**Who needs it and why**

Small machine builders and integrators buy from our dealers. They need a ready-made toothed-belt linear axis module to carry tools, trays and parts, and they fit their own motor and controls.

**Versions, 200 of each a year**

- Short: working stroke at least 180 mm, overall length at most 750 mm. Its running gear is covered, for dusty shops.
- Long: working stroke at least 500 mm, overall length at most 1,150 mm, open.

**Targets for both**

- At most 190 mm wide and 90 mm high
- Short at most 10 kg, long at most 11 kg, without motor
- Payload 50 kg on a level axis at about 5 m/s², with 266 N of working thrust
- The long version reaches 1.5 m/s with that payload
- Static load on the carriage 1,250 N, downward or sideways at the height of its top face
- Input torque up to 9.3 N m; belt tension up to 1,500 N in each run
- Positioning within 0.25 mm
- A payload longer than the carriage can pass over both ends
- A fitter can replace and tension the belt with hand tools, without taking the ends off the module

**What it must fit**

- The beam belongs to the 45 x 45 mm profile series with 10 mm slots, whose nuts the dealers stock
- The module bolts to a flat customer frame at its two ends; there may be nothing under it in between
- Input shaft 19 mm with a key to DIN 6885, on whichever side the customer chooses
- The typical drive is a 400 W, 3,000 rpm servo with a 5:1 reducer, on the customer's own adapter flange

**Environment**

- Indoors and dry, 5 to 40 °C; the drive may warm its end of the module to 60 °C

---

**What the drive leaves me**

A 400 W servo at 3,000 rpm gives 1.27 N m, so 6.4 N m after a 5:1 reducer, before losses. For 266 N of thrust that allows about 150 mm of travel per turn: 266 N x 150 mm / 2π = 6.35 N m. At 9.3 N m the same feed gives a peak thrust of 390 N.

The thrust covers little more than the acceleration. Payload and carriage together weigh about 52.6 kg, and 5 m/s² takes 263 N, so the guide must run almost without friction. Plain bushes on round rods, at a friction of 0.15, would eat 77 N and leave 3.6 m/s². I choose rolling wheels instead: four sealed track rollers, 35 mm across, with 120° grooves, running on hardened 12 mm rods along both sides of the beam. The wheels stand outside the rods, so their side force presses each rod into its holder.

**Where the belt returns**

The lower run could pass under the beam. A pulley that clears 45 mm of beam plus teeth and 2 mm of air on each side needs 35 teeth at 5 mm pitch. That is 175 mm per turn and 7.4 N m, more than the 6.4 N m behind the reducer, and the belt would hang exposed.

So the belt returns inside the beam's bottom slot. With the pulley's axis 40 mm above the feet and the beam's centre at 30.5 mm, 30 teeth put the lower run 1.2 mm above the slot's lips and 2.2 mm below its floor. With 32 teeth the belt's back would cut 0.4 mm into the lips. Thirty teeth also give exactly 150 mm per turn. The price is that the bottom slot takes no nuts. The belt is 15 mm wide, HTD 5M, polyurethane with steel cords to limit stretch.

**Tilt at the wheels**

The hardest load is 1,250 N sideways at the carriage's top, 50.5 mm above the rods. It tilts the carriage with 63 N m. Over rods 59.5 mm apart that is 1,060 N on each side, or 530 N per wheel. The groove's flanks turn 530 N of lift into 918 N of side force, and the loaded pair also shares the 1,250 N, so one wheel sees about 1,540 N. At its stud's seat under the plate the moment is 1,540 x 31.5 + 530 x 21.75 = 60 N m.

Each stud therefore has a 26 mm collar, drawn against the plate by an M10 x 1 nut at 30 N m. That gives about 17 kN of preload, and the seat opens at roughly 65 N m. The margin is thin. Bending comes to about 140 MPa in the 16 mm body and 150 MPa at the 12 mm wheel seat, while the preload puts about 420 MPa in the thread, where the 5 mm hole under the top socket leaves 41 mm². I use 42CrMo4, to be ordered quenched and tempered (750 MPa yield). Two studs are concentric and set the line; the other two have 1 mm of throw to take out the play.

The carriage plate is 152 x 152 x 19 mm, milled from 6061. Nuts and stud ends stay below its top face.

**Ends that carry the beam**

Each pulley box is milled from 6061 and butts against the beam's end, so up to 3,000 N of pull from both belt runs presses the joint together. A fork reaches 52 mm along the beam. A tongue on each cheek sits in a milled side slot, sets the height and carries the load on its flanks; four M6 screws in slot nuts clamp the cheeks.

A pulley, two flanges and two 61907 bearings on a hollow C45 hub form a cartridge that slides in from one side under a flush cap. The hub takes the 19 mm keyed shaft from either side, and both sides have threads for the adapter flange.

Boxes and bridges are 77 mm high, 4 mm below the carriage's top, to let a long payload pass. At 80 mm the long beam's 1.3 mm of sag under 1,250 N would already close the gap. The payload drops furthest at one box when the carriage stands 190 mm from the other end of the free span. There the beam sags 0.7 mm and slopes by 2.5 mm per metre, which adds 1.8 mm over the 698 mm to the far box's outer end. That makes 2.5 mm and leaves 1.5 mm for the carriage's own tilt. The adapter flange's threads lie 28 mm above and below the axis, under 6.5 mm of metal; at 34 mm only 0.5 mm would cover them.

The aluminium pulley is shrunk on, because its ring is only 3.1 mm thick under the tooth gaps and has no room for a keyway. I estimate a grip of 40 N m at 20 °C and 21 N m at 60 °C at the loosest fit, against 9.3 N m. That needs a test.

**Tensioning at the carriage**

A sliding idler would give up the solid joint between box and beam, so I tension at the carriage. Each belt end is held by eight grooves, 188 N per tooth at 1,500 N, between a steel clamp and an anchor in a T-slot under the plate. Two M4 screws draw each anchor toward a central steel block, at 750 N per screw or about 85 MPa. There are 6 mm of take-up at each end. Two dowels pass the thrust from the block to the plate.

**Making it**

At 200 of each version, constant sections are worth extruding: the beam and side covers in 6063, the rod holders in 6061. The holders' jaws come open, the rod is laid in from the side, and the jaws are rolled shut. Boxes, plate, anchors and clamps are milled; hubs, pulleys, caps and studs are turned. End covers are laser cut and then milled, and the wipers are cut from felt. Rods are cut from hardened, chromed shaft and chamfered. Bearings, wheels, belts, keys and screws are bought.

**Putting it together**

Holders and rods go on first, then the assembled carriage. A spanner on the eccentric's flats takes out the play and holds the stud while a socket locks its nut from above. On the covered version the end covers are threaded on next. The boxes follow, then the shaft.

The belt goes in through a hatch in one box's foot, along the bottom slot and out at the other hatch. Turning each hub brings its end out on top, where it is clamped and tensioned. Bridges over the belt and the side covers come last.

There is no wiring. The customer adds limit switches and runs tool cables beside the beam.

**Check against the brief**

- Working stroke: met, 205 and 560 mm against 180 and 500, each ending 20 mm before the stops.
- Overall length: met, 671 and 1,016 mm against 750 and 1,150.
- Width and height: met, 167 mm over the covers and 81 mm, against 190 and 90.
- Mass: estimated at 8.1 and 9.1 kg; to be weighed.
- 50 kg at about 5 m/s²: to be tested; by calculation only 3 N of thrust are left for the friction of wheels and wipers and for speeding up belt and pulleys. The reducer's losses come off too. All these have to be worked out; the buyer's motor must then give peaks above its rated torque, within 9.3 N m.
- 1.5 m/s: met; reaching it by mid-stroke takes 1.5² / 0.56 = 4.0 m/s², or about 210 N, and the typical drive's 600 rpm gives just 1.5 m/s.
- 1,250 N static: not shown for the studs, whose 60 N m stand against roughly 65 on an estimated preload. Its scatter has to be worked out, and the collar widened if the seat can open; the wheels' rating and the seat are to be tested. The long beam sags. With a section of about 127,000 mm⁴ over a free span of 760 mm it gives 1.3 mm, against 0.2 mm for the short one. Where the customer's frame reaches under the beam, 8 mm packing can carry it under heavy loads; elsewhere the sag stays open: the buyer must say whether it is allowed, or the beam needs a stiffer section. Its twist under the sideways load is still to be calculated.
- 9.3 N m and 1,500 N: met in the tension screws, at 85 MPa against a yield of 640 in class 8.8; pulley grip, belt and belt clamps to be tested.
- Positioning within 0.25 mm: to be tested. First add up the 0.22 mm of play between belt teeth and pulley gaps, the belt's stretch and the reducer's backlash. In height the long beam's sag of 0.5 mm under 50 kg exceeds it; whether that counts is a question for the buyer.
- Payload over the ends: to be tested, since a long payload may also tilt. Of the 4 mm between the carriage's top and the boxes, the long beam's sag and slope take up 1.0 mm under 50 kg and 2.5 mm under 1,250 N.
- Belt change: met with the boxes in place, but the customer's frame shuts the hatches, so the module must come off the frame.
- Shaft on either side, 45 series beam, two-end mounting: met.
- 5 to 40 °C, 60 °C at the drive: not shown; the beam grows more than the belt's steel cords, and the tension this adds needs a sum.
- Dust: the covers leave a gap round the beam, so they keep off chips and coarse dust only; finer dust needs seals there; to be tested.

The weakest point in use is the stop, and a safe one from full speed is missed. The model has no buffers yet, and at 5 m/s² the 20 mm of overrun stops only about 0.45 m/s. Faster axes need their switches set further in, but from 1.5 m/s that means 225 mm before each stop and leaves the long version 150 mm of stroke. Before release both ends therefore need buffers that take 0.5 x 52.6 x 1.5² = 59 J plus the motor's push; their length has to be worked out and tested, so that a tall payload does not tip the carriage harder than its studs hold. It may lengthen the module, which adds to the sag and to a long payload's drop at the boxes. An upright axis also needs a brake on the motor, since the belt can be driven backward. That brake holds nothing if the belt tears or the pulley slips on its hub, so where people reach under the load the customer must add a catch that holds the carriage itself.

design.py (build123d, millimetres) builds the pieces and their assembly, and ends with product, the parts list, where each made piece names the folder of its shop programs. Its other words: bodies: what moves as one, the first standing still; joins: how the copies of a body hold; joints: a tree, each at 0 in the pose drawn; flexible: thin and springy; stops: copies that meet at the end of a range; couples: gears, screws, belts and cables; order: each copy with the way it comes from, and how far; show: about six seconds of the product at work; stands: false if it is held, hung or bolted down; mounted: what a wall, door or bench holds; carries: the load of its use; yearly: how many are made in a year; spec: the ratings, loads, sizes and flows of such a product; tools: tool points with their payload. Part 1 of 2:

FILE: design.py
"""Toothed-belt linear modules 45 x 45: a short one with a covered carriage and a long one with an open carriage."""
from math import cos, pi, radians, sin, sqrt, tan

from build123d import *


# In a module X runs across the beam, Y along it toward the drive box, and Z up from the floor.

# Threads, screw holes and lead-ins
PITCH = {3: 0.5, 4: 0.7, 5: 0.8, 6: 1.0}
CLEARANCE = {3: 3.4, 4: 4.5, 5: 5.5, 6: 6.6}
COUNTERBORE = {4: 7.5, 5: 10, 6: 11}  # for ISO 4762
COUNTERSINK = {3: 6.72, 4: 8.96, 6: 13.44}  # for ISO 10642
DRILL_PAST = 2.5  # core hole beyond a blind thread
LEAD_IN = 0.5
SLIP = 0.02  # taken off a shaft that slips into an H7 hole

# The two modules
SHORT_CENTRES, LONG_CENTRES = 595, 940  # pulley to pulley
SHORT_CARRIAGE_Y, LONG_CARRIAGE_Y = -32.5, -125
LONG_PLACE, LONG_TURN = (410, 45, 0), -20
OVERRUN = 20  # from each end of the working stroke to its stop

# Beam: series 45 profile, slot 10
BEAM, BEAM_Z, BEAM_CORNER = 45, 30.5, 3
SLOT_MOUTH, SLOT_STEP_W, SLOT_STEP = 10, 13, 1
SLOT_LIP, SLOT_DEPTH, SLOT_INSIDE, SLOT_FLOOR = 6, 13, 20, 15.6
BEAM_CORE, BEAM_WALL, BEAM_VOID = 14, 1.8, 9
BEAM_END_W = 44.6  # milled where the forks grip it
GROOVE_W, GROOVE_L, GROOVE_CORNER, GROOVE_FLARE = 10.5, 55, 4, 1  # side slots milled H8 for the forks' tongues

# Guide rods and their holders
ROD_D, ROD_SPACING = 12, 59.5  # h7 over the chrome
ROD_END_PLAY = 1
HOLDER_H, HOLDER_FLAT, HOLDER_REACH, HOLDER_JAW_H = 18, 6, 9.8, 14.4
HOLDER_MOUTH, HOLDER_OPEN_H = 12.5, 15.2  # the jaws as extruded, before they are rolled onto the rod
HOLDER_PLAY = 0.15
HOLDER_TONGUE, HOLDER_SCREW_PITCH, HOLDER_SINK, HOLDER_SPOT_D = 2.5, 120, 0.4, 10

# Belt and pulleys
BELT_PITCH, BELT_W, BELT_BACK = 5, 15, 1.5
BELT_TOOTH_H, BELT_TOOTH_W, BELT_CORD = 2.1, 2.98, 0.57  # HTD 5M tooth
TEETH, TEETH_W, GAP_W, GAP_DEPTH, TOOTH_TIP = 30, 17, 3.2, 2.2, 0.4  # HTD 5M pulley
PULLEY_BORE, PULLEY_SEAT_L = 36, 16.6
PULLEY_SHRINK = 0.08  # the hub's seat is ground h6 and the pulley bored H7
HUB_D, HUB_L, HUB_BORE = 35, 61, 19
HUB_PRESS = 0.01  # k5 under the bearings
KEY_W, KEY_SEAT, KEY_WAY = 6, 3.5, 2.8  # DIN 6885 for a 19 shaft
KEY_PRESS = 0.03  # key seats P9
FLANGE_D, FLANGE_T, FLANGE_SLEEVE_D, FLANGE_L = 52, 2, 40, 10
FLANGE_FLARE, FLANGE_SHRINK = 2, 0.05
BEARING_D, BEARING_W, BEARING_INNER_D, BEARING_SEAL_D = 55, 10, 41, 50  # 61907
SEAL_SINK, RING_GAP, RING_EDGE = 0.5, 0.1, 0.3  # of bearings and wheels

# Drive shaft
SHAFT_OUT, COLLAR_D, COLLAR_T = 28.5, 22, 4
SHAFT_TAIL, CLIP_GROOVE_D, CLIP_GROOVE_W, CLIP_T, CLIP_D, CLIP_GAP = 3, 18, 1.3, 1.2, 23, 3  # DIN 471
SHAFT_FLOAT = 0.15  # from the hub to the circlip's groove
HUB_KEY_L, INPUT_KEY_L = 40, 20
DRIVE_KEY_ANGLE = 72  # from straight down

# Pulley boxes, about the pulley's middle
BOX_W, BOX_H, BOX_L, AXIS_Z = 69, 77, 76, 40  # the top stays 4 below the carriage's, for long payloads
FORK_L = 52
FORK_PLAY = 0.08
TONGUE_H, TONGUE_SPAN, TONGUE_PLAY = 4, (17.5, 50), 0.03  # keys each cheek to the beam; span from the beam's end
HUB_HOLE = 37  # H7 on both sides: centres a motor flange whose spigot is up to 3.5 long
BEARING_RELIEF_D, BEARING_RELIEF = 49, 1
WINDOW_W, WINDOW_H, WINDOW_DEPTH = 22, 60, 30
HATCH_L, HATCH_CORNER = 56, 8.5
MOTOR_HOLES, MOTOR_THREAD = (64, 56), 10  # M5, depth
FOOT_HOLES, FOOT_THREAD = (30, 54), 12  # M6
FORK_BOLTS, FORK_BOLT_SINK = (13.5, 38.5), 6.5  # from the beam's end
CAP_D, CAP_T, CAP_PLAY, CAP_FLOAT, CAP_FIT = 71, 3, 0.2, 0.3, 0.06
CAP_PCD, CAP_THREAD = 62, 8
NUT_L, NUT_W, NUT_T, NUT_NOSE, NUT_BEVEL = 20, 19, 5.5, 1.5, 2  # slot nut 10

# Bridge over the belt
BRIDGE_L, EAR_T, EAR_CORNER, TUNNEL_W = 56, 10, 3, 19
EAR_SCREWS, EAR_SINK = 57, 5.5
EAR_THREAD, BRIDGE_PLAY, BRIDGE_GAP = 10, 0.1, 0.7

# Carriage plate, about the middle of its underside
PLATE, PLATE_T, PLATE_Z = 152, 19, 62
WHEEL_BASE, NUT_WELL_D, NUT_WELL = 105, 28, 7.5
TOOL_HOLES = ((48, 90), (93, 45))  # M6
LOCK_HOLES = (56, 125)  # M5
EDGE_HOLE_Z, EDGE_THREAD = 8.5, 10  # M4, depth
BLOCK_SCREW_SINK = 5.5  # M5, depth
DOWEL_D, DOWEL_L, DOWEL_SPACING, DOWEL_PRESS = 8, 20, 34, 0.03
DOWEL_REAMED, DOWEL_DRILLED, REAM_STOCK = 8.6, 9.2, 0.3  # blind holes in the T-slot's roof

# Wheels and studs
WHEEL_D, WHEEL_W, WHEEL_BORE, WHEEL_TO_ROD, WHEEL_GROOVE = 35, 15.9, 12, 21.75, 120
WHEEL_INNER_D, WHEEL_SEAL_D = 18, 27
STUD_D, STUD_THREAD, STUD_PITCH, STUD_TOP = 16, 10, 1, 18.8
STUD_SPIGOT, STUD_RELIEF_D, STUD_RELIEF_W, STUD_SEAT, STUD_TAP = 10.5, 8.5, 2, 15.5, 13
STUD_HEX, STUD_HEX_DEPTH, STUD_PILOT_DEPTH = 5, 4, 5.5  # depths
STUD_COLLAR_D, STUD_COLLAR_T, STUD_ROOT = 26, 3, 1  # stays shut on the plate to 65 N m of tilt
STUD_THROW = 1
STUD_FLATS, STUD_FLATS_SPAN = 14, (5, 15)  # span below the plate
RETAINER_D, RETAINER_T = 18, 5
WASHER_T = 2  # ISO 7089 M10

# Belt anchors, which slide in the plate's T-slot, and the tension block between them
TEE_W, TEE_NECK, TEE_T, TEE_LEDGE, TEE_DROP = 70, 65, 4, 4, 3.5
TEE_PLAY = 0.2
NOTCH_W = 18
TENSION_SPACING, TENSION_Z, TENSION_SINK = 52, 2.5, 5
ANCHOR_L, BLOCK_W, BLOCK_L, BLOCK_THREAD, BLOCK_NOTCH_PLAY = 49, 64, 42, 17, 0.6
CLAMP_W, CLAMP_Y, CLAMP_HOLES = 38, 28.5, (28, 24)
CLAMP_TEETH, CLAMP_GROOVE_W, CLAMP_GROOVE_L = 8, 3, 15.5
CLAMP_CORNER, CLAMP_SQUEEZE = 5, 0.2
POCKET_W, POCKET_CORNER = 38.4, 4.5
LOCK_L = 6

# Carriage cover
COVER_W, COVER_LOW_W, COVER_Z, COVER_STEP_Z, COVER_GAP = 167, 163, 13.5, 49, 59
COVER_WALL, COVER_BAR_H, COVER_BEAD_W, COVER_BEAD_H = 2.5, 16, 9, 7
COVER_SCREWS = ((79, 76.5), (77, 17.5), (33.5, 17.5))  # x, z
COVER_SINK, COVER_THREAD = 4.5, 8
END_T, END_CLEAR, END_NOTCH_W, END_NOTCH_Z = 5, 1.2, 34, 70.5
OIL_D, OIL_X, OIL_Z = 5, 4.5, 76
FELT_T, FELT_POCKET, FELT_PRESS, FELT_UNDERCUT = 3, 2.5, 1, 14
WICK_W, WICK_X, WICK_Z, PAD_X, PAD_H = 6, 39.5, 19, 33.5, 12

# Sizes that follow
FEED_PER_TURN = BELT_PITCH * TEETH
PULLEY_R = FEED_PER_TURN / (2 * pi) - BELT_CORD
BEARING_X = TEETH_W / 2 + FLANGE_L  # inner face of a bearing
SEAT_X = BEARING_X + BEARING_W
FORK_W = BEAM_END_W + FORK_PLAY
BEAM_END_L = FORK_L + ROD_END_PLAY / 2
FORK_RISE = BEAM_Z - BEAM / 2
TONGUE_W = GROOVE_W - TONGUE_PLAY
FLANGE_BORE = HUB_D + HUB_PRESS - FLANGE_SHRINK
CAP_L = BOX_W / 2 - SEAT_X - CAP_FLOAT
BRIDGE_W = BEAM_END_W - BRIDGE_PLAY
BRIDGE_H = BOX_H - BEAM_Z - BEAM / 2 - BRIDGE_GAP
SHAFT_D = HUB_BORE - SLIP
SHAFT_END = -HUB_L / 2 - COLLAR_T - SHAFT_OUT
INPUT_KEY_Z = SHAFT_END + SHAFT_OUT / 2
ROD_X = ROD_SPACING / 2
HOLDER_HEAD_X = -ROD_D / 2 - HOLDER_SINK
WHEEL_X = ROD_X + WHEEL_TO_ROD
STUD_BODY = PLATE_Z - BEAM_Z - WHEEL_W / 2
STUD_FIT_D = WHEEL_BORE - SLIP
PLATE_TOP = PLATE_Z + PLATE_T
TEE_TOP = TEE_LEDGE + TEE_T
TEE_ROOF = TEE_TOP + TEE_PLAY
CLAMP_TOP = AXIS_Z + PULLEY_R - PLATE_Z  # the belt's land, above the plate's underside
CLAMP_L = CLAMP_TEETH * BELT_PITCH
POCKET_START = CLAMP_Y - CLAMP_L / 2  # the belt pulls the clamp against this wall
NOTCH_TOP = CLAMP_TOP + BELT_BACK - CLAMP_SQUEEZE

ON_BASE = (Align.CENTER, Align.CENTER, Align.MIN)
OUTWARD = (Align.MIN, Align.CENTER, Align.CENTER)
UPWARD = (Align.CENTER, Align.MIN)


def beam_length(centres):
    return centres - BOX_L


def rod_length(centres):
    return beam_length(centres) - 2 * FORK_L - ROD_END_PLAY


def holder_screws(centres):
    gaps = int(rod_length(centres) // HOLDER_SCREW_PITCH)
    return [(k - gaps / 2) * HOLDER_SCREW_PITCH for k in range(gaps + 1)]


def polar(r, angle):
    return r * cos(radians(angle)), r * sin(radians(angle))


def both_sides(half):
    """An outline that is symmetric about x = 0, from its right half."""
    return [*half, *[(-x, y) for x, y in reversed(half)]]


def above_and_below(half):
    """An outline that is symmetric about y = 0, from its upper half."""
    return [*half, *[(x, -y) for x, y in reversed(half) if y]]


def tapped_hole(d, depth):
    """A blind thread with its core hole."""
    CounterBoreHole((d - PITCH[d]) / 2, d / 2, depth, depth + DRILL_PAST)


def bore_with_lead_in(d, depth):
    CounterSinkHole(d / 2, d / 2 + LEAD_IN, depth, 90)


def half_section(points):
    """The (r, z) section of a turned piece."""
    with BuildSketch(Plane.XZ) as section:
        Polygon(*points, align=None)
    return section.sketch


# Beam and guide

def beam_section():
    face, floor = BEAM / 2, BEAM / 2 - SLOT_DEPTH
    lip, inner = face - SLOT_LIP, face - BEAM_WALL
    with BuildSketch() as slot:
        Polygon(*both_sides([
            (SLOT_FLOOR / 2, floor), (SLOT_INSIDE / 2, floor + (SLOT_INSIDE - SLOT_FLOOR) / 2), (SLOT_INSIDE / 2, lip),
            (SLOT_MOUTH / 2, lip), (SLOT_MOUTH / 2, face - SLOT_STEP), (SLOT_STEP_W / 2, face - SLOT_STEP),
            (SLOT_STEP_W / 2, face)]), align=None)
    near, corner, under = SLOT_STEP_W / 2 + BEAM_WALL, inner - BEAM_VOID, lip + BEAM_WALL
    with BuildSketch() as void:
        Polygon((inner, inner), (near, inner), (near, under), (corner, under), (corner, corner), (under, corner),
                (under, near), (inner, near), align=None)
        fillet(void.vertices(), SLOT_STEP)
    with BuildSketch() as section:
        RectangleRounded(BEAM, BEAM, BEAM_CORNER)
        Circle(BEAM_CORE / 2, mode=Mode.SUBTRACT)
        with PolarLocations(0, 4):
            add(slot.sketch, mode=Mode.SUBTRACT)
            add(void.sketch, mode=Mode.SUBTRACT)
    return section.sketch


def holder_section(rolled=True):
    """About the rod's centre, with the jaws toward +x and a tongue for the beam's slot. As extruded, the jaws stand open."""
    back, tongue = BEAM / 2 - ROD_X, SLOT_MOUTH / 2 - HOLDER_PLAY
    tip = back + HOLDER_REACH
    half = [(tip, (HOLDER_JAW_H if rolled else HOLDER_OPEN_H) / 2), (back + HOLDER_FLAT, HOLDER_H / 2), (back, HOLDER_H / 2),
            (back, tongue), (back - HOLDER_TONGUE + LEAD_IN, tongue), (back - HOLDER_TONGUE, tongue - LEAD_IN)]
    with BuildSketch() as section:
        Polygon(*above_and_below(half), align=None)
        Circle(ROD_D / 2, mode=Mode.SUBTRACT)
        if not rolled:
            Polygon(*above_and_below([(tip, HOLDER_MOUTH / 2), (0, ROD_D / 2)]), align=None, mode=Mode.SUBTRACT)
    return section.sketch


def beam(length):
    end, wall = length / 2, GROOVE_W / 2
    with BuildSketch() as grooves:
        Polygon(*both_sides([(wall, end - GROOVE_L), (wall, end - GROOVE_FLARE), (wall + GROOVE_FLARE, end)]), align=None)
        fillet(grooves.vertices().group_by(Axis.Y)[0], GROOVE_CORNER)
        mirror(about=Plane.XZ)
    with BuildPart() as part:
        extrude(beam_section(), end, both=True)
        with BuildSketch(Plane.XZ), GridLocations(BEAM, length - BEAM_END_L, 2, 2):  # flats for the forks
            Rectangle(BEAM - BEAM_END_W, BEAM_END_L)
        extrude(amount=BEAM / 2, both=True, mode=Mode.SUBTRACT)
        with BuildSketch(*[Plane.YZ.offset(way * (BEAM - SLOT_LIP) / 2) for way in (1, -1)]):  # for the forks' tongues
            add(grooves.sketch)
        extrude(amount=SLOT_LIP / 2, both=True, mode=Mode.SUBTRACT)
    return part.part


def rod_holder(centres, rolled=True):
    spot_x = HOLDER_HEAD_X + (HOLDER_SPOT_D - COUNTERSINK[4]) / 2
    with BuildPart() as part:
        extrude(holder_section(rolled), rod_length(centres) / 2, both=True)
        with Locations(*[Pos(spot_x, 0, z) * Rot(0, 90, 0) for z in holder_screws(centres)]):  # under the rod
            CounterSinkHole(CLEARANCE[4] / 2, HOLDER_SPOT_D / 2, ROD_D, 90)
    return part.part


def rod(length):
    with BuildPart() as part:
        Cylinder(ROD_D / 2, length)
        chamfer(part.edges().filter_by(GeomType.CIRCLE), LEAD_IN)
    return part.part


def make_short_beam():
    return beam(beam_length(SHORT_CENTRES))


def make_long_beam():
    return beam(beam_length(LONG_CENTRES))


def make_short_rod_holder():
    return rod_holder(SHORT_CENTRES)


def make_long_rod_holder():
    return rod_holder(LONG_CENTRES)


def make_short_rod():
    return rod(rod_length(SHORT_CENTRES))


def make_long_rod():
    return rod(rod_length(LONG_CENTRES))


# Pulley boxes

def make_drive_box():
    """The pulley's axis is X; the fork that takes the beam points to -Y."""
    side, end, top, foot = BOX_W / 2, BOX_L / 2, BOX_H - AXIS_Z, -AXIS_Z
    tip = -end - FORK_L
    with BuildPart() as part:
        with BuildSketch(Plane.YZ):
            Polygon((end, foot), (end, top), (-end, top), (-end, top - EAR_T), (tip, top - EAR_T), (tip, foot + FORK_RISE),
                    (-end, foot), align=None)
        extrude(amount=side, both=True)
        with BuildSketch():  # fork
            Polygon(*both_sides([(FORK_W / 2 + LEAD_IN, tip), (FORK_W / 2, tip + LEAD_IN), (FORK_W / 2, -end)]), align=None)
        extrude(amount=AXIS_Z, both=True, mode=Mode.SUBTRACT)
        with Locations((0, -end - sum(TONGUE_SPAN) / 2, BEAM_Z - AXIS_Z)), GridLocations(FORK_W - TONGUE_H, 0, 2, 1):
            Box(TONGUE_H, TONGUE_SPAN[1] - TONGUE_SPAN[0], TONGUE_W)  # tongues that carry the beam
        with BuildSketch():  # hatch in the foot, to lead the belt round the pulley; the buyer's frame shuts it
            RectangleRounded(WINDOW_W, HATCH_L, HATCH_CORNER)
        extrude(amount=foot, mode=Mode.SUBTRACT)
        with BuildSketch(Plane.XZ.offset(end)):  # window for both belt runs
            SlotOverall(WINDOW_H, WINDOW_W, rotation=90)
        extrude(amount=-WINDOW_DEPTH, mode=Mode.SUBTRACT)
        with BuildSketch():  # the motor flange's centring hole, bearing seats and the cap's recess
            floor, seat = side - CAP_T, BEARING_D / 2
            Polygon((-side, 0), (side, 0), (side, CAP_D / 2), (floor, CAP_D / 2), (floor, seat + LEAD_IN), (floor - LEAD_IN, seat),
                    (-SEAT_X, seat), (-SEAT_X, BEARING_RELIEF_D / 2), (-SEAT_X - BEARING_RELIEF, BEARING_RELIEF_D / 2),
                    (-SEAT_X - BEARING_RELIEF, HUB_HOLE / 2), (LEAD_IN - side, HUB_HOLE / 2), (-side, HUB_HOLE / 2 + LEAD_IN),
                    align=None)
        revolve(axis=Axis.X, mode=Mode.SUBTRACT)
        with Locations(Plane.YZ.offset(side - CAP_T)), PolarLocations(CAP_PCD / 2, 4, 45):
            tapped_hole(3, CAP_THREAD)
        with Locations((0, -end - BRIDGE_L / 2, top - EAR_T)), GridLocations(EAR_SCREWS, 0, 2, 1):
            tapped_hole(4, EAR_THREAD)
        with Locations(Pos(0, 0, foot) * Rot(180, 0, 0)), GridLocations(*FOOT_HOLES, 2, 2):  # for the buyer's frame
            tapped_hole(6, FOOT_THREAD)
        for way in (1, -1):
            face = Plane((way * side, 0, 0), x_dir=(0, 1, 0), z_dir=(way, 0, 0))
            with Locations(face), GridLocations(*MOTOR_HOLES, 2, 2):
                tapped_hole(5, MOTOR_THREAD)
            with Locations(face), Locations(*[(-end - y, way * (BEAM_Z - AXIS_Z)) for y in FORK_BOLTS]):
                CounterBoreHole(CLEARANCE[6] / 2, COUNTERBORE[6] / 2, FORK_BOLT_SINK, side)
    return part.part


def make_idler_box():
    drive_box = make_drive_box()
    with BuildPart() as part:
        add(drive_box)
        mirror(about=Plane.XZ, mode=Mode.REPLACE)
    return part.part


def make_bridge():
    """Hangs from its top face; the ears' round corners point to +Y, toward the pulley."""
    with BuildPart() as part:
        with BuildSketch() as ears:
            Rectangle(BOX_W, BRIDGE_L)
            fillet(ears.vertices().group_by(Axis.Y)[-1], EAR_CORNER)
        extrude(amount=-EAR_T)
        with BuildSketch():
            Rectangle(BRIDGE_W, BRIDGE_L)
            Rectangle(TUNNEL_W, BRIDGE_L, mode=Mode.SUBTRACT)
        extrude(amount=-BRIDGE_H)
        feet = part.edges().group_by(Axis.Z)[0].filter_by(Axis.Y).sort_by(Axis.X)
        chamfer([feet[0], feet[-1]], LEAD_IN)
        with GridLocations(EAR_SCREWS, 0, 2, 1):
            CounterBoreHole(CLEARANCE[4] / 2, COUNTERBORE[4] / 2, EAR_SINK, EAR_T)
    return part.part


def make_bearing_cap():
    rim, spigot = (CAP_D - CAP_PLAY) / 2, (BEARING_D - CAP_FIT) / 2
    with BuildPart() as part:
        revolve(half_section([
            (HUB_HOLE / 2, LEAD_IN), (HUB_HOLE / 2 + LEAD_IN, 0), (rim, 0), (rim, CAP_T), (spigot, CAP_T), (spigot, CAP_L - LEAD_IN),
            (spigot - LEAD_IN, CAP_L), (BEARING_RELIEF_D / 2, CAP_L), (BEARING_RELIEF_D / 2, CAP_L - BEARING_RELIEF),
            (HUB_HOLE / 2, CAP_L - BEARING_RELIEF)]), Axis.Z)
        with Locations(Rot(180, 0, 0)), PolarLocations(CAP_PCD / 2, 4, 45):
            CounterSinkHole(CLEARANCE[3] / 2, COUNTERSINK[3] / 2, CAP_T, 90)
    return part.part


def make_hub():
    """Hollow shaft along Z, with the drive shaft's keyway on +X."""
    bore, journal, end, shoulder = HUB_BORE / 2, (HUB_D + HUB_PRESS) / 2, HUB_L / 2, PULLEY_SEAT_L / 2
    half = [(bore, end - LEAD_IN), (bore + LEAD_IN, end), (journal - LEAD_IN, end), (journal, end - LEAD_IN), (journal, shoulder),
            ((PULLEY_BORE + PULLEY_SHRINK) / 2, shoulder - LEAD_IN)]
    with BuildPart() as part:
        revolve(half_section(above_and_below(half)), Axis.Z)
        Box(HUB_BORE / 2 + KEY_WAY, KEY_W + SLIP, HUB_L, align=OUTWARD, mode=Mode.SUBTRACT)
    return part.part


def make_pulley():
    """Along Z, with a tooth on +X. It is shrunk onto the hub."""
    with BuildPart() as part:
        with BuildSketch() as teeth:
            Circle(PULLEY_R)
            with PolarLocations(PULLEY_R, TEETH, 180 / TEETH):
                SlotOverall(2 * GAP_DEPTH, GAP_W, mode=Mode.SUBTRACT)
            flanks = teeth.edges().filter_by(GeomType.LINE)
            fillet([flank.vertices().sort_by_distance((0, 0, 0))[-1] for flank in flanks], TOOTH_TIP)
        extrude(amount=TEETH_W / 2, both=True)
        Hole(PULLEY_BORE / 2)
        chamfer(part.edges(Select.LAST).filter_by(GeomType.CIRCLE), LEAD_IN)
    return part.part


def make_pulley_flange():  # guides the belt and spaces the bearing
    bore, rim, sleeve = FLANGE_BORE / 2, FLANGE_D / 2, FLANGE_SLEEVE_D / 2
    with BuildPart() as part:
        revolve(half_section([
            (bore, LEAD_IN), (bore + LEAD_IN, 0), (rim - FLANGE_FLARE, 0), (rim, LEAD_IN), (rim, FLANGE_T), (sleeve, FLANGE_T),
            (sleeve, FLANGE_L), (bore, FLANGE_L)]), Axis.Z)
    return part.part


def make_drive_shaft():
    """Along Z about the hub's middle; the input end points to -Z and the key seats to +X."""
    r, hub, tail = SHAFT_D / 2, HUB_L / 2, HUB_L / 2 + SHAFT_TAIL
    clip = hub + SHAFT_FLOAT
    with BuildPart() as part:
        revolve(half_section([
            (0, SHAFT_END), (r - LEAD_IN, SHAFT_END), (r, SHAFT_END + LEAD_IN), (r, -hub - COLLAR_T), (COLLAR_D / 2, -hub - COLLAR_T),
            (COLLAR_D / 2, -hub), (r, -hub), (r, clip), (CLIP_GROOVE_D / 2, clip), (CLIP_GROOVE_D / 2, clip + CLIP_GROOVE_W),
            (r, clip + CLIP_GROOVE_W), (r, tail - LEAD_IN), (r - LEAD_IN, tail), (0, tail)]), Axis.Z)
        with BuildSketch(Plane.YZ.offset(HUB_BORE / 2 - KEY_SEAT)):
            SlotOverall(HUB_KEY_L, KEY_W - KEY_PRESS, rotation=90)
            with Locations((0, INPUT_KEY_Z)):
                SlotOverall(INPUT_KEY_L, KEY_W - KEY_PRESS, rotation=90)
        extrude(amount=KEY_SEAT, mode=Mode.SUBTRACT)
    return part.part


# Carriage: its pieces are drawn at their height above the plate's underside

def tee_section(play, bottom):
    """The section of the anchors, or with play that of their slot."""
    neck, head = TEE_NECK / 2 + play, TEE_W / 2 + play
    with BuildSketch(Plane.XZ) as section:
        Polygon(*both_sides([(neck, bottom), (neck, TEE_LEDGE), (head, TEE_LEDGE), (head, TEE_TOP + play)]), align=None)
    return section.sketch


def make_carriage_plate():
    top = Plane.XY.offset(PLATE_T)
    with BuildPart() as part:
        Box(PLATE, PLATE, PLATE_T, align=ON_BASE)
        extrude(tee_section(TEE_PLAY, 0), PLATE / 2, both=True, mode=Mode.SUBTRACT)
        with Locations(top), GridLocations(2 * WHEEL_X, WHEEL_BASE, 2, 2):
            Hole(NUT_WELL_D / 2, NUT_WELL)
        with Locations(Rot(180, 0, 0)), GridLocations(2 * WHEEL_X, WHEEL_BASE, 2, 2):
            bore_with_lead_in(WHEEL_BORE, PLATE_T)
        with Locations(Pos(0, 0, TEE_ROOF) * Rot(180, 0, 0)), GridLocations(DOWEL_SPACING, 0, 2, 1):
            bore_with_lead_in(DOWEL_D + SLIP, DOWEL_REAMED)
            Hole((DOWEL_D - REAM_STOCK) / 2, DOWEL_DRILLED)
        with Locations(top):
            CounterBoreHole(CLEARANCE[5] / 2, COUNTERBORE[5] / 2, BLOCK_SCREW_SINK, PLATE_T)
            for pattern in TOOL_HOLES:
                with GridLocations(*pattern, 2, 2):
                    Hole(6 / 2)
            with GridLocations(*LOCK_HOLES, 2, 2):
                Hole(5 / 2)
        for angle in range(0, 360, 90):
            edge = Rot(0, 0, angle) * Pos(0, -PLATE / 2, EDGE_HOLE_Z) * Rot(90, 0, 0)
            with Locations(edge), GridLocations(WHEEL_BASE, 0, 2, 1):
                tapped_hole(4, EDGE_THREAD)
    return part.part


def stud(throw):
    """Collar, body and wheel seat hang below z = 0; the spigot for the plate stands above it, off by throw along Y."""
    fit, thread, relief = STUD_FIT_D / 2, STUD_THREAD / 2, STUD_RELIEF_D / 2
    end = -STUD_BODY - STUD_SEAT
    with BuildPart() as spigot:
        revolve(half_section([
            (0, 0), (fit, 0), (fit, STUD_SPIGOT - LEAD_IN), (fit - LEAD_IN, STUD_SPIGOT), (relief, STUD_SPIGOT),
            (relief, STUD_SPIGOT + STUD_RELIEF_W), (thread, STUD_SPIGOT + STUD_RELIEF_W), (thread, STUD_TOP - thread + relief),
            (relief, STUD_TOP), (0, STUD_TOP)]), Axis.Z)
        with BuildSketch(Plane.XY.offset(STUD_TOP)):
            RegularPolygon(STUD_HEX / 2 + SLIP, 6, major_radius=False)
        extrude(amount=-STUD_HEX_DEPTH, mode=Mode.SUBTRACT)
        with Locations((0, 0, STUD_TOP)):
            Hole(STUD_HEX / 2, STUD_PILOT_DEPTH)
    with BuildPart() as part:
        revolve(half_section([
            (0, end), (fit - LEAD_IN, end), (fit, end + LEAD_IN), (fit, -STUD_BODY), (STUD_D / 2, -STUD_BODY), (STUD_D / 2, -STUD_COLLAR_T),
            (STUD_COLLAR_D / 2, -STUD_COLLAR_T), (STUD_COLLAR_D / 2, 0), (0, 0)]), Axis.Z)
        under_collar = part.edges().filter_by(GeomType.CIRCLE).group_by(Axis.Z)[-2]
        fillet(under_collar.sort_by(SortBy.RADIUS)[0], STUD_ROOT)
        with Locations((0, throw, 0)):
            add(spigot.part)
        with Locations(Pos(0, 0, end) * Rot(180, 0, 0)):
            tapped_hole(6, STUD_TAP)
    return part.part


def make_fixed_stud():
    return stud(0)


def make_eccentric_stud():
    blank = stud(STUD_THROW)
    with BuildPart() as part:
        add(blank)
        with BuildSketch(Plane.XY.offset(-STUD_FLATS_SPAN[0])), GridLocations(0, STUD_FLATS + STUD_D, 1, 2):
            Rectangle(STUD_D, STUD_D)  # flats: a spanner sets the stud and holds it while its nut is locked
        extrude(amount=STUD_FLATS_SPAN[0] - STUD_FLATS_SPAN[1], mode=Mode.SUBTRACT)
    return part.part


def make_wheel_retainer():
    with BuildPart() as part:
        Cylinder(RETAINER_D / 2, RETAINER_T, align=ON_BASE)
        chamfer(part.edges().sort_by(Axis.Z)[-1], LEAD_IN)
        with Locations((0, 0, RETAINER_T)):
            CounterSinkHole(CLEARANCE[6] / 2, COUNTERSINK[6] / 2, RETAINER_T, 90)
    return part.part


def make_belt_anchor():
    """Its outer face is y = 0, and it reaches under the plate toward +Y."""
    with BuildPart() as part:
        extrude(tee_section(0, -TEE_DROP), ANCHOR_L, dir=(0, 1, 0))
        with BuildSketch(Plane.XY.offset(-TEE_DROP)):
            Rectangle(NOTCH_W, ANCHOR_L, align=UPWARD)
        extrude(amount=TEE_DROP + NOTCH_TOP, mode=Mode.SUBTRACT)
        with BuildSketch(Plane.XY.offset(-TEE_DROP)), Locations((0, POCKET_START)):  # clamp pocket
            RectangleRounded(POCKET_W, ANCHOR_L + POCKET_CORNER, POCKET_CORNER, align=UPWARD)
        extrude(amount=TEE_DROP + CLAMP_TOP, mode=Mode.SUBTRACT)
        with Locations((0, CLAMP_Y, TEE_TOP)), GridLocations(*CLAMP_HOLES, 2, 2):
            CounterSinkHole(CLEARANCE[4] / 2, COUNTERSINK[4] / 2, TEE_TOP + TEE_DROP, 90)
        with Locations(Pos(0, 0, TENSION_Z) * Rot(90, 0, 0)), GridLocations(TENSION_SPACING, 0, 2, 1):
            CounterBoreHole(CLEARANCE[4] / 2, COUNTERBORE[4] / 2, TENSION_SINK, ANCHOR_L)
    return part.part


def make_belt_clamp():
    with BuildPart() as groove:  # for an HTD 5M tooth
        with BuildSketch():
            SlotCenterToCenter(CLAMP_GROOVE_L, CLAMP_GROOVE_W)
        extrude(amount=-GAP_DEPTH)
        fillet(groove.edges().group_by(Axis.Z)[0], (CLAMP_GROOVE_W - SLIP) / 2)
    with BuildPart() as part:
        with BuildSketch(Plane.XY.offset(-TEE_DROP)):
            RectangleRounded(CLAMP_W, CLAMP_L, CLAMP_CORNER)
        extrude(amount=TEE_DROP + CLAMP_TOP)
        with Locations((0, 0, CLAMP_TOP)), GridLocations(0, BELT_PITCH, 1, CLAMP_TEETH):
            add(groove.part, mode=Mode.SUBTRACT)
        with GridLocations(*CLAMP_HOLES, 2, 2):
            Hole(4 / 2)
    return part.part


def make_tension_block():
    """One screw draws it up against the T-slot's roof, and two dowels pass the belt's thrust to the plate."""
    with BuildPart() as part:
        with Locations((0, 0, -TEE_DROP)):
            Box(BLOCK_W, BLOCK_L, TEE_DROP + TEE_ROOF, align=ON_BASE)
            Box(NOTCH_W, BLOCK_L, TEE_DROP + NOTCH_TOP + BLOCK_NOTCH_PLAY, align=ON_BASE, mode=Mode.SUBTRACT)
        with Locations((0, 0, TEE_ROOF)):
            Hole(5 / 2)
            with GridLocations(DOWEL_SPACING, 0, 2, 1):
                bore_with_lead_in(DOWEL_D - DOWEL_PRESS, TEE_DROP + TEE_ROOF)
        for angle in (0, 180):
            end = Rot(0, 0, angle) * Pos(0, -BLOCK_L / 2, TENSION_Z) * Rot(90, 0, 0)
            with Locations(end), GridLocations(TENSION_SPACING, 0, 2, 1):
                CounterBoreHole((4 - PITCH[4]) / 2, 4 / 2, BLOCK_THREAD, BLOCK_L / 2)
    return part.part


# Cover: its pieces are drawn in the beam's cross plane, with y their height above the floor

def cover_outline():
    """The outside of the cover's right half, from the gap for the beam up to the top."""
    step = (COVER_W - COVER_LOW_W) / 2
    return [(COVER_GAP / 2, COVER_Z), (COVER_LOW_W / 2, COVER_Z), (COVER_LOW_W / 2, COVER_STEP_Z - step),
            (COVER_W / 2, COVER_STEP_Z), (COVER_W / 2, PLATE_TOP)]


def side_cover_section():
    wall, floor, bead = COVER_LOW_W / 2 - COVER_WALL, COVER_Z + COVER_WALL, COVER_Z + COVER_BEAD_H
    outer_bead, inner_bead = COVER_LOW_W / 2 - COVER_BEAD_W, COVER_GAP / 2 + COVER_BEAD_W
    inside = [(wall, PLATE_TOP - COVER_BAR_H), (wall, bead), (outer_bead, bead), (outer_bead, floor), (inner_bead, floor)]
    with BuildSketch() as section:
        Polygon(*cover_outline(), (PLATE / 2, PLATE_TOP), (PLATE / 2, PLATE_TOP - COVER_BAR_H), *inside, (inner_bead, bead),
                (COVER_GAP / 2, bead), align=None)
        fillet([v for v in section.vertices() if (round(v.X, 2), round(v.Y, 2)) in inside], COVER_WALL - LEAD_IN)
    return section.sketch


def make_side_cover():
    with BuildPart() as part:
        extrude(side_cover_section(), PLATE / 2, both=True)
        with Locations(Pos(COVER_W / 2, PLATE_Z + EDGE_HOLE_Z, 0) * Rot(0, 90, 0)), GridLocations(WHEEL_BASE, 0, 2, 1):
            CounterBoreHole(CLEARANCE[4] / 2, COUNTERBORE[4] / 2, COVER_SINK, (COVER_W - PLATE) / 2)
        for way, turn in ((1, 0), (-1, 180)):
            with Locations(*[Pos(x, y, way * PLATE / 2) * Rot(turn, 0, 0) for x, y in COVER_SCREWS]):
                tapped_hole(3, COVER_THREAD)
    return part.part


def end_cover_outline():
    shoulder, jaw = BEAM / 2 + HOLDER_FLAT + END_CLEAR / 2, BEAM / 2 + HOLDER_REACH + END_CLEAR
    high, low = HOLDER_H / 2 + END_CLEAR, (HOLDER_JAW_H + END_CLEAR) / 2
    with BuildSketch() as outline:
        Polygon(*both_sides(cover_outline()), align=None)
        Rectangle(END_NOTCH_W, END_NOTCH_Z, align=UPWARD, mode=Mode.SUBTRACT)
        Rectangle(COVER_GAP, BEAM_Z, align=UPWARD, mode=Mode.SUBTRACT)
        with Locations((0, BEAM_Z)):
            RectangleRounded(BEAM + 2 * END_CLEAR, BEAM + 2 * END_CLEAR, BEAM_CORNER, mode=Mode.SUBTRACT)
            Polygon(*both_sides([(shoulder, -high), (jaw, -low), (jaw, low), (shoulder, high)]), align=None, mode=Mode.SUBTRACT)
            SlotCenterToCenter(ROD_SPACING, ROD_D + 2 * END_CLEAR, mode=Mode.SUBTRACT)
    return outline.sketch


def wiper_outlines(pad_start):
    """A pad at the right rod, and the two legs of the wick from its oil hole."""
    with BuildSketch() as pad, Locations((pad_start, BEAM_Z)):
        Rectangle(WICK_X - pad_start, PAD_H, align=(Align.MIN, Align.CENTER))
    with BuildSketch() as upright:
        SlotCenterPoint((WICK_X, (WICK_Z + OIL_Z) / 2), (WICK_X, OIL_Z), WICK_W)
    with BuildSketch() as feed:
        SlotCenterPoint(((OIL_X + WICK_X) / 2, OIL_Z), (WICK_X, OIL_Z), WICK_W)
    return [pad.sketch, upright.sketch, feed.sketch]


def make_end_cover():
    """Its inner face, with the wipers' pockets, is z = 0."""
    pockets = wiper_outlines(ROD_X)
    with BuildPart() as part:
        extrude(end_cover_outline(), END_T)
        for pocket in pockets:  # dovetailed to keep the felt in
            with BuildSketch(Plane.XY.offset(FELT_POCKET)):
                add(pocket)
                mirror(about=Plane.YZ)
            extrude(amount=-FELT_POCKET, taper=FELT_UNDERCUT, mode=Mode.SUBTRACT)
        with Locations(*[(way * x, y, END_T) for way in (1, -1) for x, y in COVER_SCREWS]):
            CounterSinkHole(CLEARANCE[3] / 2, COUNTERSINK[3] / 2, END_T, 90)
        with Locations((OIL_X, OIL_Z), (-OIL_X, OIL_Z)):
            Hole(OIL_D / 2)
    return part.part


def make_wiper():
    outlines = wiper_outlines(PAD_X)
    with BuildPart() as part:
        with BuildSketch():
            add(outlines)
        extrude(amount=FELT_T / 2, both=True)
        with Locations((ROD_X, BEAM_Z)):
            Hole(ROD_D / 2 - FELT_PRESS)
    return part.part


# Bought parts

def belt(centres):
    """Along X, its width along Z."""
    r, tip = BELT_TOOTH_W / 2, PULLEY_R - BELT_TOOTH_H
    tooth = [(r, PULLEY_R), (r, tip + r), (0, tip), (-r, tip + r), (-r, PULLEY_R)]
    straight = [Pos(centres / 2 - k * BELT_PITCH, 0) for k in range(centres // BELT_PITCH)]
    wrapped = [Pos(-centres / 2, 0) * Rot(0, 0, k * 360 / TEETH) for k in range(TEETH // 2)]
    teeth = [[(Rot(0, 0, half) * at * Pos(p)).position for p in tooth] for half in (0, 180) for at in straight + wrapped]
    toothed_side = []
    for (a, b, c, d, e), following in zip(teeth, teeth[1:] + teeth[:1]):
        toothed_side += [Edge.make_line(a, b), Edge.make_three_point_arc(b, c, d), Edge.make_line(d, e), Edge.make_line(e, following[0])]
    with BuildPart() as part:
        with BuildSketch():
            SlotCenterToCenter(centres, 2 * (PULLEY_R + BELT_BACK))
            add(Face(Wire(toothed_side)), mode=Mode.SUBTRACT)
        extrude(amount=BELT_W / 2, both=True)
    return part.part


def make_short_belt():
    return belt(SHORT_CENTRES)


def make_long_belt():
    return belt(LONG_CENTRES)


def inner_ring(bore, outside, width):
    with BuildPart() as part:
        Cylinder(outside / 2, width)
        Hole(bore / 2)
        chamfer(part.edges().filter_by(GeomType.CIRCLE).group_by(SortBy.RADIUS)[0], RING_EDGE)
    return part.part


def outer_ring(inside, seal, outside, width, groove=()):
    r, face = inside / 2 + RING_GAP, width / 2
    half = [(r, face - SEAL_SINK), (seal / 2, face - SEAL_SINK), (seal / 2, face), (outside / 2 - RING_EDGE, face),
            (outside / 2, face - RING_EDGE)]
    with BuildPart() as part:
        revolve(half_section(above_and_below([*half, *groove])), Axis.Z)
    return part.part


def make_bearing_inner_ring():
    return inner_ring(HUB_D, BEARING_INNER_D, BEARING_W)


def make_bearing_outer_ring():
    return outer_ring(BEARING_INNER_D, BEARING_SEAL_D, BEARING_D, BEARING_W)


def make_wheel_inner_ring():
    return inner_ring(WHEEL_BORE, WHEEL_INNER_D, WHEEL_W)


def make_wheel():
    flank = radians(WHEEL_GROOVE / 2)
    root = WHEEL_TO_ROD - ROD_D / 2 / sin(flank)
    mouth = (WHEEL_D / 2 - root) * tan(flank)
    return outer_ring(WHEEL_INNER_D, WHEEL_SEAL_D, WHEEL_D, WHEEL_W, [(WHEEL_D / 2, mouth), (root, 0)])


def key(width, length):
    """Along Z, standing on x = 0."""
    with BuildPart() as part:
        with BuildSketch(Plane.YZ):
            SlotOverall(length, width, rotation=90)
        extrude(amount=width)
    return part.part


def make_hub_key():
    return key(KEY_W, HUB_KEY_L)


def make_input_key():
    return key(KEY_W, INPUT_KEY_L)


def make_circlip():
    lug = (CLIP_D - CLIP_GROOVE_D) / 2 - LEAD_IN
    with BuildPart() as part:
        with BuildSketch():
            Circle(CLIP_D / 2)
            with Locations((-CLIP_D / 2 + LEAD_IN, 0)), GridLocations(0, CLIP_GAP + 2 * lug - LEAD_IN, 1, 2):
                Circle(lug)
                Circle(lug / 2, mode=Mode.SUBTRACT)
            Circle(CLIP_GROOVE_D / 2, mode=Mode.SUBTRACT)
            Rectangle(CLIP_D, CLIP_GAP, align=(Align.MAX, Align.CENTER), mode=Mode.SUBTRACT)
        extrude(amount=CLIP_T)
    return part.part


def make_slot_nut(d):
    """Bears on the slot's lips at z = 0; its length runs along Y."""
    nose = SLOT_MOUTH / 2 - HOLDER_PLAY
    with BuildPart() as part:
        with BuildSketch(Plane.XZ):
            Polygon(*both_sides([(NUT_W / 2 - NUT_BEVEL, -NUT_T), (NUT_W / 2, NUT_BEVEL - NUT_T), (NUT_W / 2, 0), (nose, 0),
                                 (nose, NUT_NOSE)]), align=None)
        extrude(amount=NUT_L / 2, both=True)
        Hole(d / 2)
    return part.part


def socket_screw(section, top, key_size, depth):
    with BuildPart() as part:
        revolve(half_section(section), Axis.Z)
        with BuildSketch(Plane.XY.offset(top)):
            RegularPolygon(key_size / 2, 6, major_radius=False)
        extrude(amount=-depth, mode=Mode.SUBTRACT)
    return part.part


def screw_tip(d, length):
    return [(0, -length), (0.4 * d, -length), (d / 2, 0.1 * d - length)]


def make_cap_screw(d, length):
    """ISO 4762"""
    head, key_size = {4: (7, 3), 5: (8.5, 4), 6: (10, 5)}[d]
    section = [*screw_tip(d, length), (d / 2, 0), (head / 2, 0), (head / 2, 0.9 * d), (head / 2 - 0.1 * d, d), (0, d)]
    return socket_screw(section, d, key_size, 0.55 * d)


def make_countersunk_screw(d, length):
    """ISO 10642"""
    head, key_size = COUNTERSINK[d], {3: 2, 4: 2.5, 6: 4}[d]
    return socket_screw([*screw_tip(d, length), (d / 2, (d - head) / 2), (head / 2, 0), (0, 0)], 0, key_size, 0.44 * d)


def make_lock_screw():
    """ISO 4026 M5"""
    d, key_size = 5, 2.5
    return socket_screw([*screw_tip(d, LOCK_L), (d / 2, 0), (0, 0)], 0, key_size, key_size)


def make_stud_nut():
    """ISO 4035 M10 x 1"""
    flats, height = 16, 5
    corner = flats / sqrt(3)
    bevel = (corner - flats / 2) * tan(radians(30))
    with BuildPart() as part:
        with BuildSketch():
            RegularPolygon(corner, 6)
        extrude(amount=height)
        revolve(half_section([(STUD_THREAD / 2, 0), (flats / 2, 0), (2 * corner - flats / 2, 2 * bevel),
                              (2 * corner - flats / 2, height - 2 * bevel), (flats / 2, height), (STUD_THREAD / 2, height)]),
                Axis.Z, mode=Mode.INTERSECT)
    return part.part


def make_stud_washer():
    """ISO 7089 M10"""
    bore, outside = 10.5, 20
    with BuildPart() as part:
        Cylinder(outside / 2, WASHER_T, align=ON_BASE)
        Hole(bore / 2)
    return part.part


def make_dowel():
    """ISO 2338"""
    with BuildPart() as part:
        Cylinder(DOWEL_D / 2, DOWEL_L, align=ON_BASE)
        chamfer(part.edges().filter_by(GeomType.CIRCLE), DOWEL_D / 10)
    return part.part


# Places. Each list runs over the covered module first, then the open one.

MODULES = [Location(), Pos(*LONG_PLACE) * Rot(0, 0, LONG_TURN)]
CENTRES = [SHORT_CENTRES, LONG_CENTRES]
CARRIAGE_Y = [SHORT_CARRIAGE_Y, LONG_CARRIAGE_Y]
HALF_TURNS = [Rot(0, 0, 0), Rot(0, 0, 180)]
ALONG = Rot(90, 0, 0)  # a section's y becomes height, and its z points to the idler
ACROSS = Rot(0, 90, 0)  # a turned piece's axis lies along +X, and its x points down
FLIP = Rot(180, 0, 0)

beam_at = [m * Pos(0, 0, BEAM_Z) * ALONG for m in MODULES]
rod_at = [[m * turn * Pos(ROD_X, 0, BEAM_Z) * ALONG for turn in HALF_TURNS] for m in MODULES]
holder_screw_at = [rod * Pos(0, 0, z) * ACROSS for rods, c in zip(rod_at, CENTRES) for rod in rods for z in holder_screws(c)]
belt_at = [m * Pos(0, 0, AXIS_Z) * Location(Plane.YZ) for m in MODULES]
box_at = [m * Pos(0, way * c / 2, AXIS_Z) for m, c in zip(MODULES, CENTRES) for way in (1, -1)]  # drive, idler
beam_end_at = [m * turn * Pos(0, beam_length(c) / 2, 0) for m, c in zip(MODULES, CENTRES) for turn in HALF_TURNS]
bridge_at = [end * Pos(0, -BRIDGE_L / 2, BOX_H) for end in beam_end_at]
fork_bolt_at = [end * Pos(0, -y, BEAM_Z) * turn * ACROSS for end in beam_end_at for y in FORK_BOLTS[::-1] for turn in HALF_TURNS]
hub_at = [box * ACROSS * Rot(0, 0, angle) for box, angle in zip(box_at, (DRIVE_KEY_ANGLE, 0) * 2)]
shaft_at = hub_at[::2]
pulley_at = [hub * Rot(0, 0, 90) for hub in hub_at]
hub_end_at = [box * turn * ACROSS for box in box_at for turn in HALF_TURNS]
bearing_at = [end * Pos(0, 0, BEARING_X + BEARING_W / 2) for end in hub_end_at]
cap_at = [box * ACROSS * Pos(0, 0, BOX_W / 2) for box in box_at]
carriage_at = [m * Pos(0, y, PLATE_Z) for m, y in zip(MODULES, CARRIAGE_Y)]
STUDS = [(x, y, throw) for x, throw in ((-WHEEL_X, 0), (WHEEL_X, STUD_THROW)) for y in (-WHEEL_BASE / 2, WHEEL_BASE / 2)]
stud_at = [c * Pos(x, y, 0) for c in carriage_at for x, y, _ in STUDS]
wheel_at = [c * Pos(x, y - throw, BEAM_Z - PLATE_Z) for c in carriage_at for x, y, throw in STUDS]
anchor_at = [c * turn * Pos(0, -PLATE / 2, 0) for c in carriage_at for turn in HALF_TURNS]
cover_at = [Pos(0, SHORT_CARRIAGE_Y, 0) * turn * ALONG for turn in HALF_TURNS]
end_cover_at = [cover * Pos(0, 0, PLATE / 2) for cover in cover_at]


def grid(dx, dy, z):
    return [Pos(x / 2, y / 2, z) for y in sorted({-dy, dy}) for x in (-dx, dx)]

if __name__ == "__main__":
    short_holder, long_holder = make_short_rod_holder(), make_long_rod_holder()
    short_rod, long_rod = make_short_rod(), make_long_rod()
    drive_box, idler_box, bridge, bearing_cap = make_drive_box(), make_idler_box(), make_bridge(), make_bearing_cap()
    hub, pulley, flange, shaft = make_hub(), make_pulley(), make_pulley_flange(), make_drive_shaft()
    bearing_inner, bearing_outer = make_bearing_inner_ring(), make_bearing_outer_ring()
    hub_key, input_key, circlip = make_hub_key(), make_input_key(), make_circlip()
    slot_nut_m4, slot_nut_m6 = make_slot_nut(4), make_slot_nut(6)
    plate, fixed_stud, eccentric_stud = make_carriage_plate(), make_fixed_stud(), make_eccentric_stud()
    wheel, wheel_inner, retainer = make_wheel(), make_wheel_inner_ring(), make_wheel_retainer()
    anchor, clamp, block = make_belt_anchor(), make_belt_clamp(), make_tension_block()
    side_cover, end_cover, wiper = make_side_cover(), make_end_cover(), make_wiper()
    nut, washer, dowel, lock_screw = make_stud_nut(), make_stud_washer(), make_dowel(), make_lock_screw()
    m6x16, m5x10, m4x12, m4x60 = make_cap_screw(6, 16), make_cap_screw(5, 10), make_cap_screw(4, 12), make_cap_screw(4, 60)
    sunk_m3x10, sunk_m3x12 = make_countersunk_screw(3, 10), make_countersunk_screw(3, 12)
    sunk_m4x12, sunk_m6x16 = make_countersunk_screw(4, 12), make_countersunk_screw(6, 16)
    key_x = HUB_BORE / 2 - KEY_SEAT

    assembly = Compound(children=[
        beam_at[0] * make_short_beam(),  # Short beam-1
        beam_at[1] * make_long_beam(),  # Long beam-1
        *[at * short_holder for at in rod_at[0]],  # Short rod holder
        *[at * long_holder for at in rod_at[1]],  # Long rod holder
        *[at * Pos(0, 0, BEAM / 2 - SLOT_LIP - ROD_X) * Rot(0, 0, 90) * slot_nut_m4 for at in holder_screw_at],  # Holder slot nut
        *[at * Pos(0, 0, HOLDER_HEAD_X) * sunk_m4x12 for at in holder_screw_at],  # Holder screw
        *[at * short_rod for at in rod_at[0]],  # Short rod
        *[at * long_rod for at in rod_at[1]],  # Long rod
        belt_at[0] * make_short_belt(),  # Short belt-1
        belt_at[1] * make_long_belt(),  # Long belt-1
        *[at * drive_box for at in box_at[::2]],  # Drive box
        *[at * idler_box for at in box_at[1::2]],  # Idler box
        *[at * Pos(0, 0, BEAM / 2 - SLOT_LIP) * slot_nut_m6 for at in fork_bolt_at],  # Box slot nut
        *[at * Pos(0, 0, BOX_W / 2 - FORK_BOLT_SINK) * m6x16 for at in fork_bolt_at],  # Box screw
        *[at * bridge for at in bridge_at],  # Bridge
        *[at * hole * m4x12 for at in bridge_at for hole in grid(EAR_SCREWS, 0, -EAR_SINK)],  # Bridge screw
        *[at * hub for at in hub_at],  # Hub
        *[at * pulley for at in pulley_at],  # Pulley
        *[at * Pos(0, 0, TEETH_W / 2) * flange for at in hub_end_at],  # Pulley flange
        *[at * bearing_inner for at in bearing_at],  # Bearing inner ring
        *[at * bearing_outer for at in bearing_at],  # Bearing outer ring
        *[at * FLIP * bearing_cap for at in cap_at],  # Bearing cap
        *[at * hole * sunk_m3x10 for at in cap_at for hole in PolarLocations(CAP_PCD / 2, 4, 45)],  # Bearing cap screw
        *[at * shaft for at in shaft_at],  # Drive shaft
        *[at * Pos(key_x, 0, 0) * hub_key for at in shaft_at],  # Hub key
        *[at * Pos(key_x, 0, INPUT_KEY_Z) * input_key for at in shaft_at],  # Input key
        *[at * Pos(0, 0, HUB_L / 2 + SHAFT_FLOAT + CLIP_GROOVE_W - CLIP_T) * circlip for at in shaft_at],  # Circlip
        *[at * plate for at in carriage_at],  # Carriage plate
        *[at * Pos(x, y, 0) * fixed_stud for at in carriage_at for x, y, _ in STUDS[:2]],  # Fixed stud
        *[at * Pos(x, y - throw, 0) * eccentric_stud for at in carriage_at for x, y, throw in STUDS[2:]],  # Eccentric stud
        *[at * Pos(0, 0, PLATE_T - NUT_WELL) * washer for at in stud_at],  # Stud washer
        *[at * Pos(0, 0, PLATE_T - NUT_WELL + WASHER_T) * nut for at in stud_at],  # Stud nut
        *[at * wheel for at in wheel_at],  # Wheel
        *[at * wheel_inner for at in wheel_at],  # Wheel inner ring
        *[at * FLIP * Pos(0, 0, WHEEL_W / 2) * retainer for at in wheel_at],  # Wheel retainer
        *[at * FLIP * Pos(0, 0, WHEEL_W / 2 + RETAINER_T) * sunk_m6x16 for at in wheel_at],  # Wheel screw
        *[at * block for at in carriage_at],  # Tension block
        *[at * hole * dowel for at in carriage_at for hole in grid(DOWEL_SPACING, 0, -TEE_DROP)],  # Dowel
        *[at * Pos(0, 0, PLATE_T - BLOCK_SCREW_SINK) * m5x10 for at in carriage_at],  # Block screw
        *[at * anchor for at in anchor_at],  # Belt anchor
        *[at * Pos(0, CLAMP_Y, 0) * clamp for at in anchor_at],  # Belt clamp
        *[at * Pos(0, CLAMP_Y, 0) * hole * sunk_m4x12 for at in anchor_at for hole in grid(*CLAMP_HOLES, TEE_TOP)],  # Clamp screw
        *[at * Pos(0, TENSION_SINK, 0) * hole * ALONG * m4x60 for at in anchor_at for hole in grid(TENSION_SPACING, 0, TENSION_Z)],  # Tension screw
        *[at * hole * lock_screw for at in carriage_at for hole in grid(*LOCK_HOLES, TEE_TOP + LOCK_L)],  # Lock screw
        *[at * side_cover for at in cover_at],  # Side cover
        *[at * Pos(0, PLATE_Z + EDGE_HOLE_Z, 0) * ACROSS * hole * m4x12 for at in cover_at for hole in grid(WHEEL_BASE, 0, COVER_W / 2 - COVER_SINK)],  # Side cover screw
        *[at * end_cover for at in end_cover_at],  # End cover
        *[at * Pos(way * x, y, END_T) * sunk_m3x12 for at in end_cover_at for way in (1, -1) for x, y in COVER_SCREWS],  # End cover screw
        *[at * Pos(0, 0, FELT_POCKET - FELT_T / 2) * Rot(0, turn, 0) * wiper for at in end_cover_at for turn in (0, 180)],  # Wiper
    ])


# How it holds, moves and goes together

def copies(name, each, index):
    """The names of the copies in one of several like sets."""
    return [f"{name}-{index * each + k + 1}" for k in range(each)]


def point(place):
    return [round(v, 4) for v in place.position]


def heading(m, x, y, z):
    """A direction or a move of module m, in the product's frame."""
    return [round(v, 6) for v in (MODULES[m] * Pos(x, y, z)).position - MODULES[m].position]


def stroke(m):
    """The carriage's travel from where it stands to the idler's and the drive's bridge."""
    free = beam_length(CENTRES[m]) / 2 - BRIDGE_L - PLATE / 2 - (END_T, 0)[m]
    return [-free - CARRIAGE_Y[m], free - CARRIAGE_Y[m]]


VERSION, SIZE = ("covered", "open"), ("Short", "Long")
TROLLEY = (("Carriage plate", 1), ("Tension block", 1), ("Dowel", 2), ("Block screw", 1), ("Fixed stud", 2), ("Eccentric stud", 2),
           ("Stud washer", 4), ("Stud nut", 4), ("Wheel inner ring", 4), ("Wheel retainer", 4), ("Wheel screw", 4))
bodies, joins, joints, stops, couples = {"frame": []}, [], [], [], []
for m, (version, size) in enumerate(zip(VERSION, SIZE)):
    n, carriage, drive, idler = m + 1, f"{version} carriage", f"{version} drive pulley", f"{version} idler pulley"
    pulleys = copies("Pulley", 2, m)
    bodies[carriage] = [copy for name, each in (
        *TROLLEY, ("Belt anchor", 2), ("Belt clamp", 2), ("Clamp screw", 8), ("Tension screw", 4), ("Lock screw", 4),
    ) for copy in copies(name, each, m)]
    joints.append({"name": carriage, "type": "slide", "on": "frame", "moves": carriage, "axis": heading(m, 0, 1, 0), "range": stroke(m),
                   "at": point(carriage_at[m] * Pos(0, 0, BEAM_Z - PLATE_Z))})  # midway between the rods
    ends = copies("End cover", 2, 0) if version == "covered" else [f"Carriage plate-{n}"] * 2
    stops += [{"joint": carriage, "at": at, "between": [end, stop]}  # final stops, an overrun beyond the working stroke
              for at, end, stop in zip(stroke(m), ends, reversed(copies("Bridge", 2, m)))]
    for k, body in enumerate((drive, idler)):
        pressed = [pulleys[k], *copies("Pulley flange", 2, 2 * m + k), *copies("Bearing inner ring", 2, 2 * m + k)]
        bodies[body] = [f"Hub-{2 * m + k + 1}", *pressed]
        joins += [[copy, bodies[body][0], "press"] for copy in pressed]
        joints.append({"name": body, "type": "hinge", "on": "frame", "moves": body, "at": point(box_at[2 * m + k]),
                       "axis": heading(m, -1, 0, 0)})
    joints[-2]["range"] = [travel * 360 / FEED_PER_TURN for travel in stroke(m)]  # the carriage's stops end the drive pulley's turns
    bodies[drive] += [f"{name}-{n}" for name in ("Drive shaft", "Hub key", "Input key", "Circlip")]
    couples += [
        # The drive pulley meshes with the belt, and both ends of the belt are clamped to the carriage.
        {"follows": carriage, "drive": drive, "ratio": FEED_PER_TURN / 360, "between": [f"Belt clamp-{2 * m + 2}", pulleys[0]]},
        {"follows": idler, "drive": drive, "between": [pulleys[1], pulleys[0]], "belt": f"{size} belt-1"}]
    for k, copy in enumerate(copies("Wheel", 4, m)):
        body = f"{version} wheel {k + 1}"
        bodies[body] = [copy]
        joints.append({"name": body, "type": "hinge", "on": carriage, "moves": body, "at": point(wheel_at[4 * m + k]), "axis": [0, 0, 1]})
        couples.append({"follows": body, "drive": carriage, "between": [copy, f"{size} rod-{2 - k // 2}"], "friction": True})
    joins += [[f"{size} rod-{k}", f"{size} rod holder-{k}", "crimp"] for k in (1, 2)]
    joins += [[f"{name}-{n}", f"Drive shaft-{n}", "press"] for name in ("Hub key", "Input key")]
    joins += [[copy, f"Tension block-{n}", "press"] for copy in copies("Dowel", 2, m)]
bodies["covered carriage"] += [copy for name, each in (
    ("Side cover", 2), ("Side cover screw", 4), ("End cover", 2), ("End cover screw", 12), ("Wiper", 4)) for copy in copies(name, each, 0)]
